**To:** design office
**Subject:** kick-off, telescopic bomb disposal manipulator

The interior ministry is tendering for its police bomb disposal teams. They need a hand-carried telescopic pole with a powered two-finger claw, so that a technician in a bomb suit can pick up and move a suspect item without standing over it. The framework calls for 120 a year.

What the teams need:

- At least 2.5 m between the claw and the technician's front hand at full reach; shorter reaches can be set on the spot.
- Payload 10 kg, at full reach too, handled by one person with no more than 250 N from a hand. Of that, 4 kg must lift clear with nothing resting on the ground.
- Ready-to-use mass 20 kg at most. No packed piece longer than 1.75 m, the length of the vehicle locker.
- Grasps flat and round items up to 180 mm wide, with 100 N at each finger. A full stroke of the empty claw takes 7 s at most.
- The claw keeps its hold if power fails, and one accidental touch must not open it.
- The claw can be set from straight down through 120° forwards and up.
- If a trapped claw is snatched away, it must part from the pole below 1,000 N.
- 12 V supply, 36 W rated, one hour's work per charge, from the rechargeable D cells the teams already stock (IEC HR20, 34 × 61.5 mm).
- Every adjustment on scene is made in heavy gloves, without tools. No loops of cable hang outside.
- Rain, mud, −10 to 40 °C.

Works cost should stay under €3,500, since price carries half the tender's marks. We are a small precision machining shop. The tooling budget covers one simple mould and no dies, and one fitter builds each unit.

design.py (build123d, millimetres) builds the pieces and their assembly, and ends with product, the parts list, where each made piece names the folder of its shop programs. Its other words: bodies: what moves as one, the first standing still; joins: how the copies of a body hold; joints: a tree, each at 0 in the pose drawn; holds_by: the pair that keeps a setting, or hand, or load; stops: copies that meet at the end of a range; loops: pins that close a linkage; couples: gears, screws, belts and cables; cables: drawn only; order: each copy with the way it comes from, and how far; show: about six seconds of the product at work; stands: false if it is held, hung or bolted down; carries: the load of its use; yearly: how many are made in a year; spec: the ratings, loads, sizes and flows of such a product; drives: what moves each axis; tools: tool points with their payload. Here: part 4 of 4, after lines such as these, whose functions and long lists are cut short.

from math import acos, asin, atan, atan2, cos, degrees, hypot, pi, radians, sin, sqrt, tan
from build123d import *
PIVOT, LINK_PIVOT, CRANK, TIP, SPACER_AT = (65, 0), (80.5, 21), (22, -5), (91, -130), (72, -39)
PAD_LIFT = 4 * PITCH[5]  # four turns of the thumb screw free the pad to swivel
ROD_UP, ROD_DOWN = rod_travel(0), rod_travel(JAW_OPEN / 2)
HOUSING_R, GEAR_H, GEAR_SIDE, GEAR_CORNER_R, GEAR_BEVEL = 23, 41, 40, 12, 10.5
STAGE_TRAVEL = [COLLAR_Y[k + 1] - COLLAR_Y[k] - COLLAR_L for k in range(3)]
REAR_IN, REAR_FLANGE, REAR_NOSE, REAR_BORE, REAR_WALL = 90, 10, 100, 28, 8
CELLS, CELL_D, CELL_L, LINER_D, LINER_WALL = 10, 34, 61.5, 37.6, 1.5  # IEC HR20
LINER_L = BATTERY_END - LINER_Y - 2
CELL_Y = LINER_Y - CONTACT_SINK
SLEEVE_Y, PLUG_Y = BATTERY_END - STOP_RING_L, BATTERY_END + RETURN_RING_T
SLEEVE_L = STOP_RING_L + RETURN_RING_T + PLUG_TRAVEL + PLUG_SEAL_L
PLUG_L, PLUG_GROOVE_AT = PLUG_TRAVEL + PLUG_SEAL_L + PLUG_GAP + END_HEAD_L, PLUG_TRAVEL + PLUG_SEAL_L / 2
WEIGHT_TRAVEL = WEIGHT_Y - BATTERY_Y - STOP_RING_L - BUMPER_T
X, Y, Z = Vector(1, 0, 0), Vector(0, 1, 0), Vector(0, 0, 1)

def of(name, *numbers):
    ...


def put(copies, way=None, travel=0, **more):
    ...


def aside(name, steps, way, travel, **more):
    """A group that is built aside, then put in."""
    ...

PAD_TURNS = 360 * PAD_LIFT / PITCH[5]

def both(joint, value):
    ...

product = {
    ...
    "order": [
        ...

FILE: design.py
        put("Release button-1", X, 12), put("Control nut-1", -X, 18), put("Lid gasket-1", Z, 5),
        *aside("lid", [put("Box lid-1"), put("Claw rocker-1", Z, 20), put([f"{name}-1" for name in ("Speed control", "Speed spindle", "Main switch", "Fuse holder")], -Z, 20),
                       put(["Control nut-2", "Switch nut-1", "Holder nut-1"], Z, 18), put("Speed knob-1", Z, 15)], Z, 30),
        put(of("Lid screw", 1, 2, 3, 4, 5, 6), Z, 12),
        *aside("battery", [
            put("Battery tube-1"), put("Weight buffer-1", -Y, 45), put("Stop ring-1", -Y, 35),
            *aside("rear spigot", [put("Rear spigot-1"), put("Power socket-1", -Y, 18),
                                   *aside("contact", [put("Insulator-1"), put("Contact stud-1", Y, 28), put("Pack fuse-1", -Y, 5)], Y, 30)], -Y, 115),
            put("Spigot screw-1", -Z, 18), put("Spigot screw-2", Z, 18), put("Cell liner-1", Y, LINER_L + 10),
            *aside("weight", [put("Counterweight-1"), put("Weight bush-1", -Y, 25), put("Weight bush-2", Y, 25), put("Weight shoe-1", -Z, 70)], Y, 320),
            put("Weight knob-1", Z, 25), put("Weight buffer-2", Y, 45), put("Return ring-1", Y, 5), put("Plug sleeve-1", Y, 35)], Y, REAR_IN + 10),
        put("Lock knob-1", Z, 22), put("Clamp lever-5", -X, 25), *[put(f"Cell-{k + 1}", Y, SLEEVE_Y + SLEEVE_L - CELL_Y - k * CELL_L + 5) for k in range(CELLS)],
        *aside("plug", [put("Battery plug-1"), put("Plug seal-1", -Y, 42), put("Cell spring-1", -Y, 30)], Y, 60),
    ],
    "show": [{"move": {"claw": ROD_DOWN}, "seconds": 1.2}, {"move": {"claw": ROD_UP}, "seconds": 1.5},
             {"move": {"tilt": 90, "claw": -8, **both("screw", PAD_TURNS), **both("pad.slide", PAD_LIFT)}, "seconds": 1.2}, {"move": both("pad.turn", 90), "seconds": 0.5},
             {"move": {"first stage": STAGE_TRAVEL[0], "second stage": STAGE_TRAVEL[1], "third stage": STAGE_TRAVEL[2], "counterweight": WEIGHT_TRAVEL, "claw": 6}, "seconds": 1.5},
             {"move": {"first stage": 0, "second stage": 0, "third stage": 0, "counterweight": 0, **both("pad.turn", 0)}, "seconds": 1.5},
             {"move": {"tilt": 0, "claw": 0, **both("screw", 0), **both("pad.slide", 0)}, "seconds": 1}],
    "carries": [{"on": ["Pad block-1", "Pad block-2"], "newtons": 98}],
    "stands": False,
    "spec": {"grams": 16000,
             "size": [None, PLUG_Y + PLUG_L + HOUSING_R, None], "volts": 12, "watts": 36, "run_hours": 1,
             # 118 N at each pad; the rod's 760 N is what is left after the friction of worm and screw.
             "work": [{"drive": "claw", "by": "motor", "out": "right finger", "travel": 46, "newtons": 2 * 118 * -TIP[1], "rated": 760}]},
}
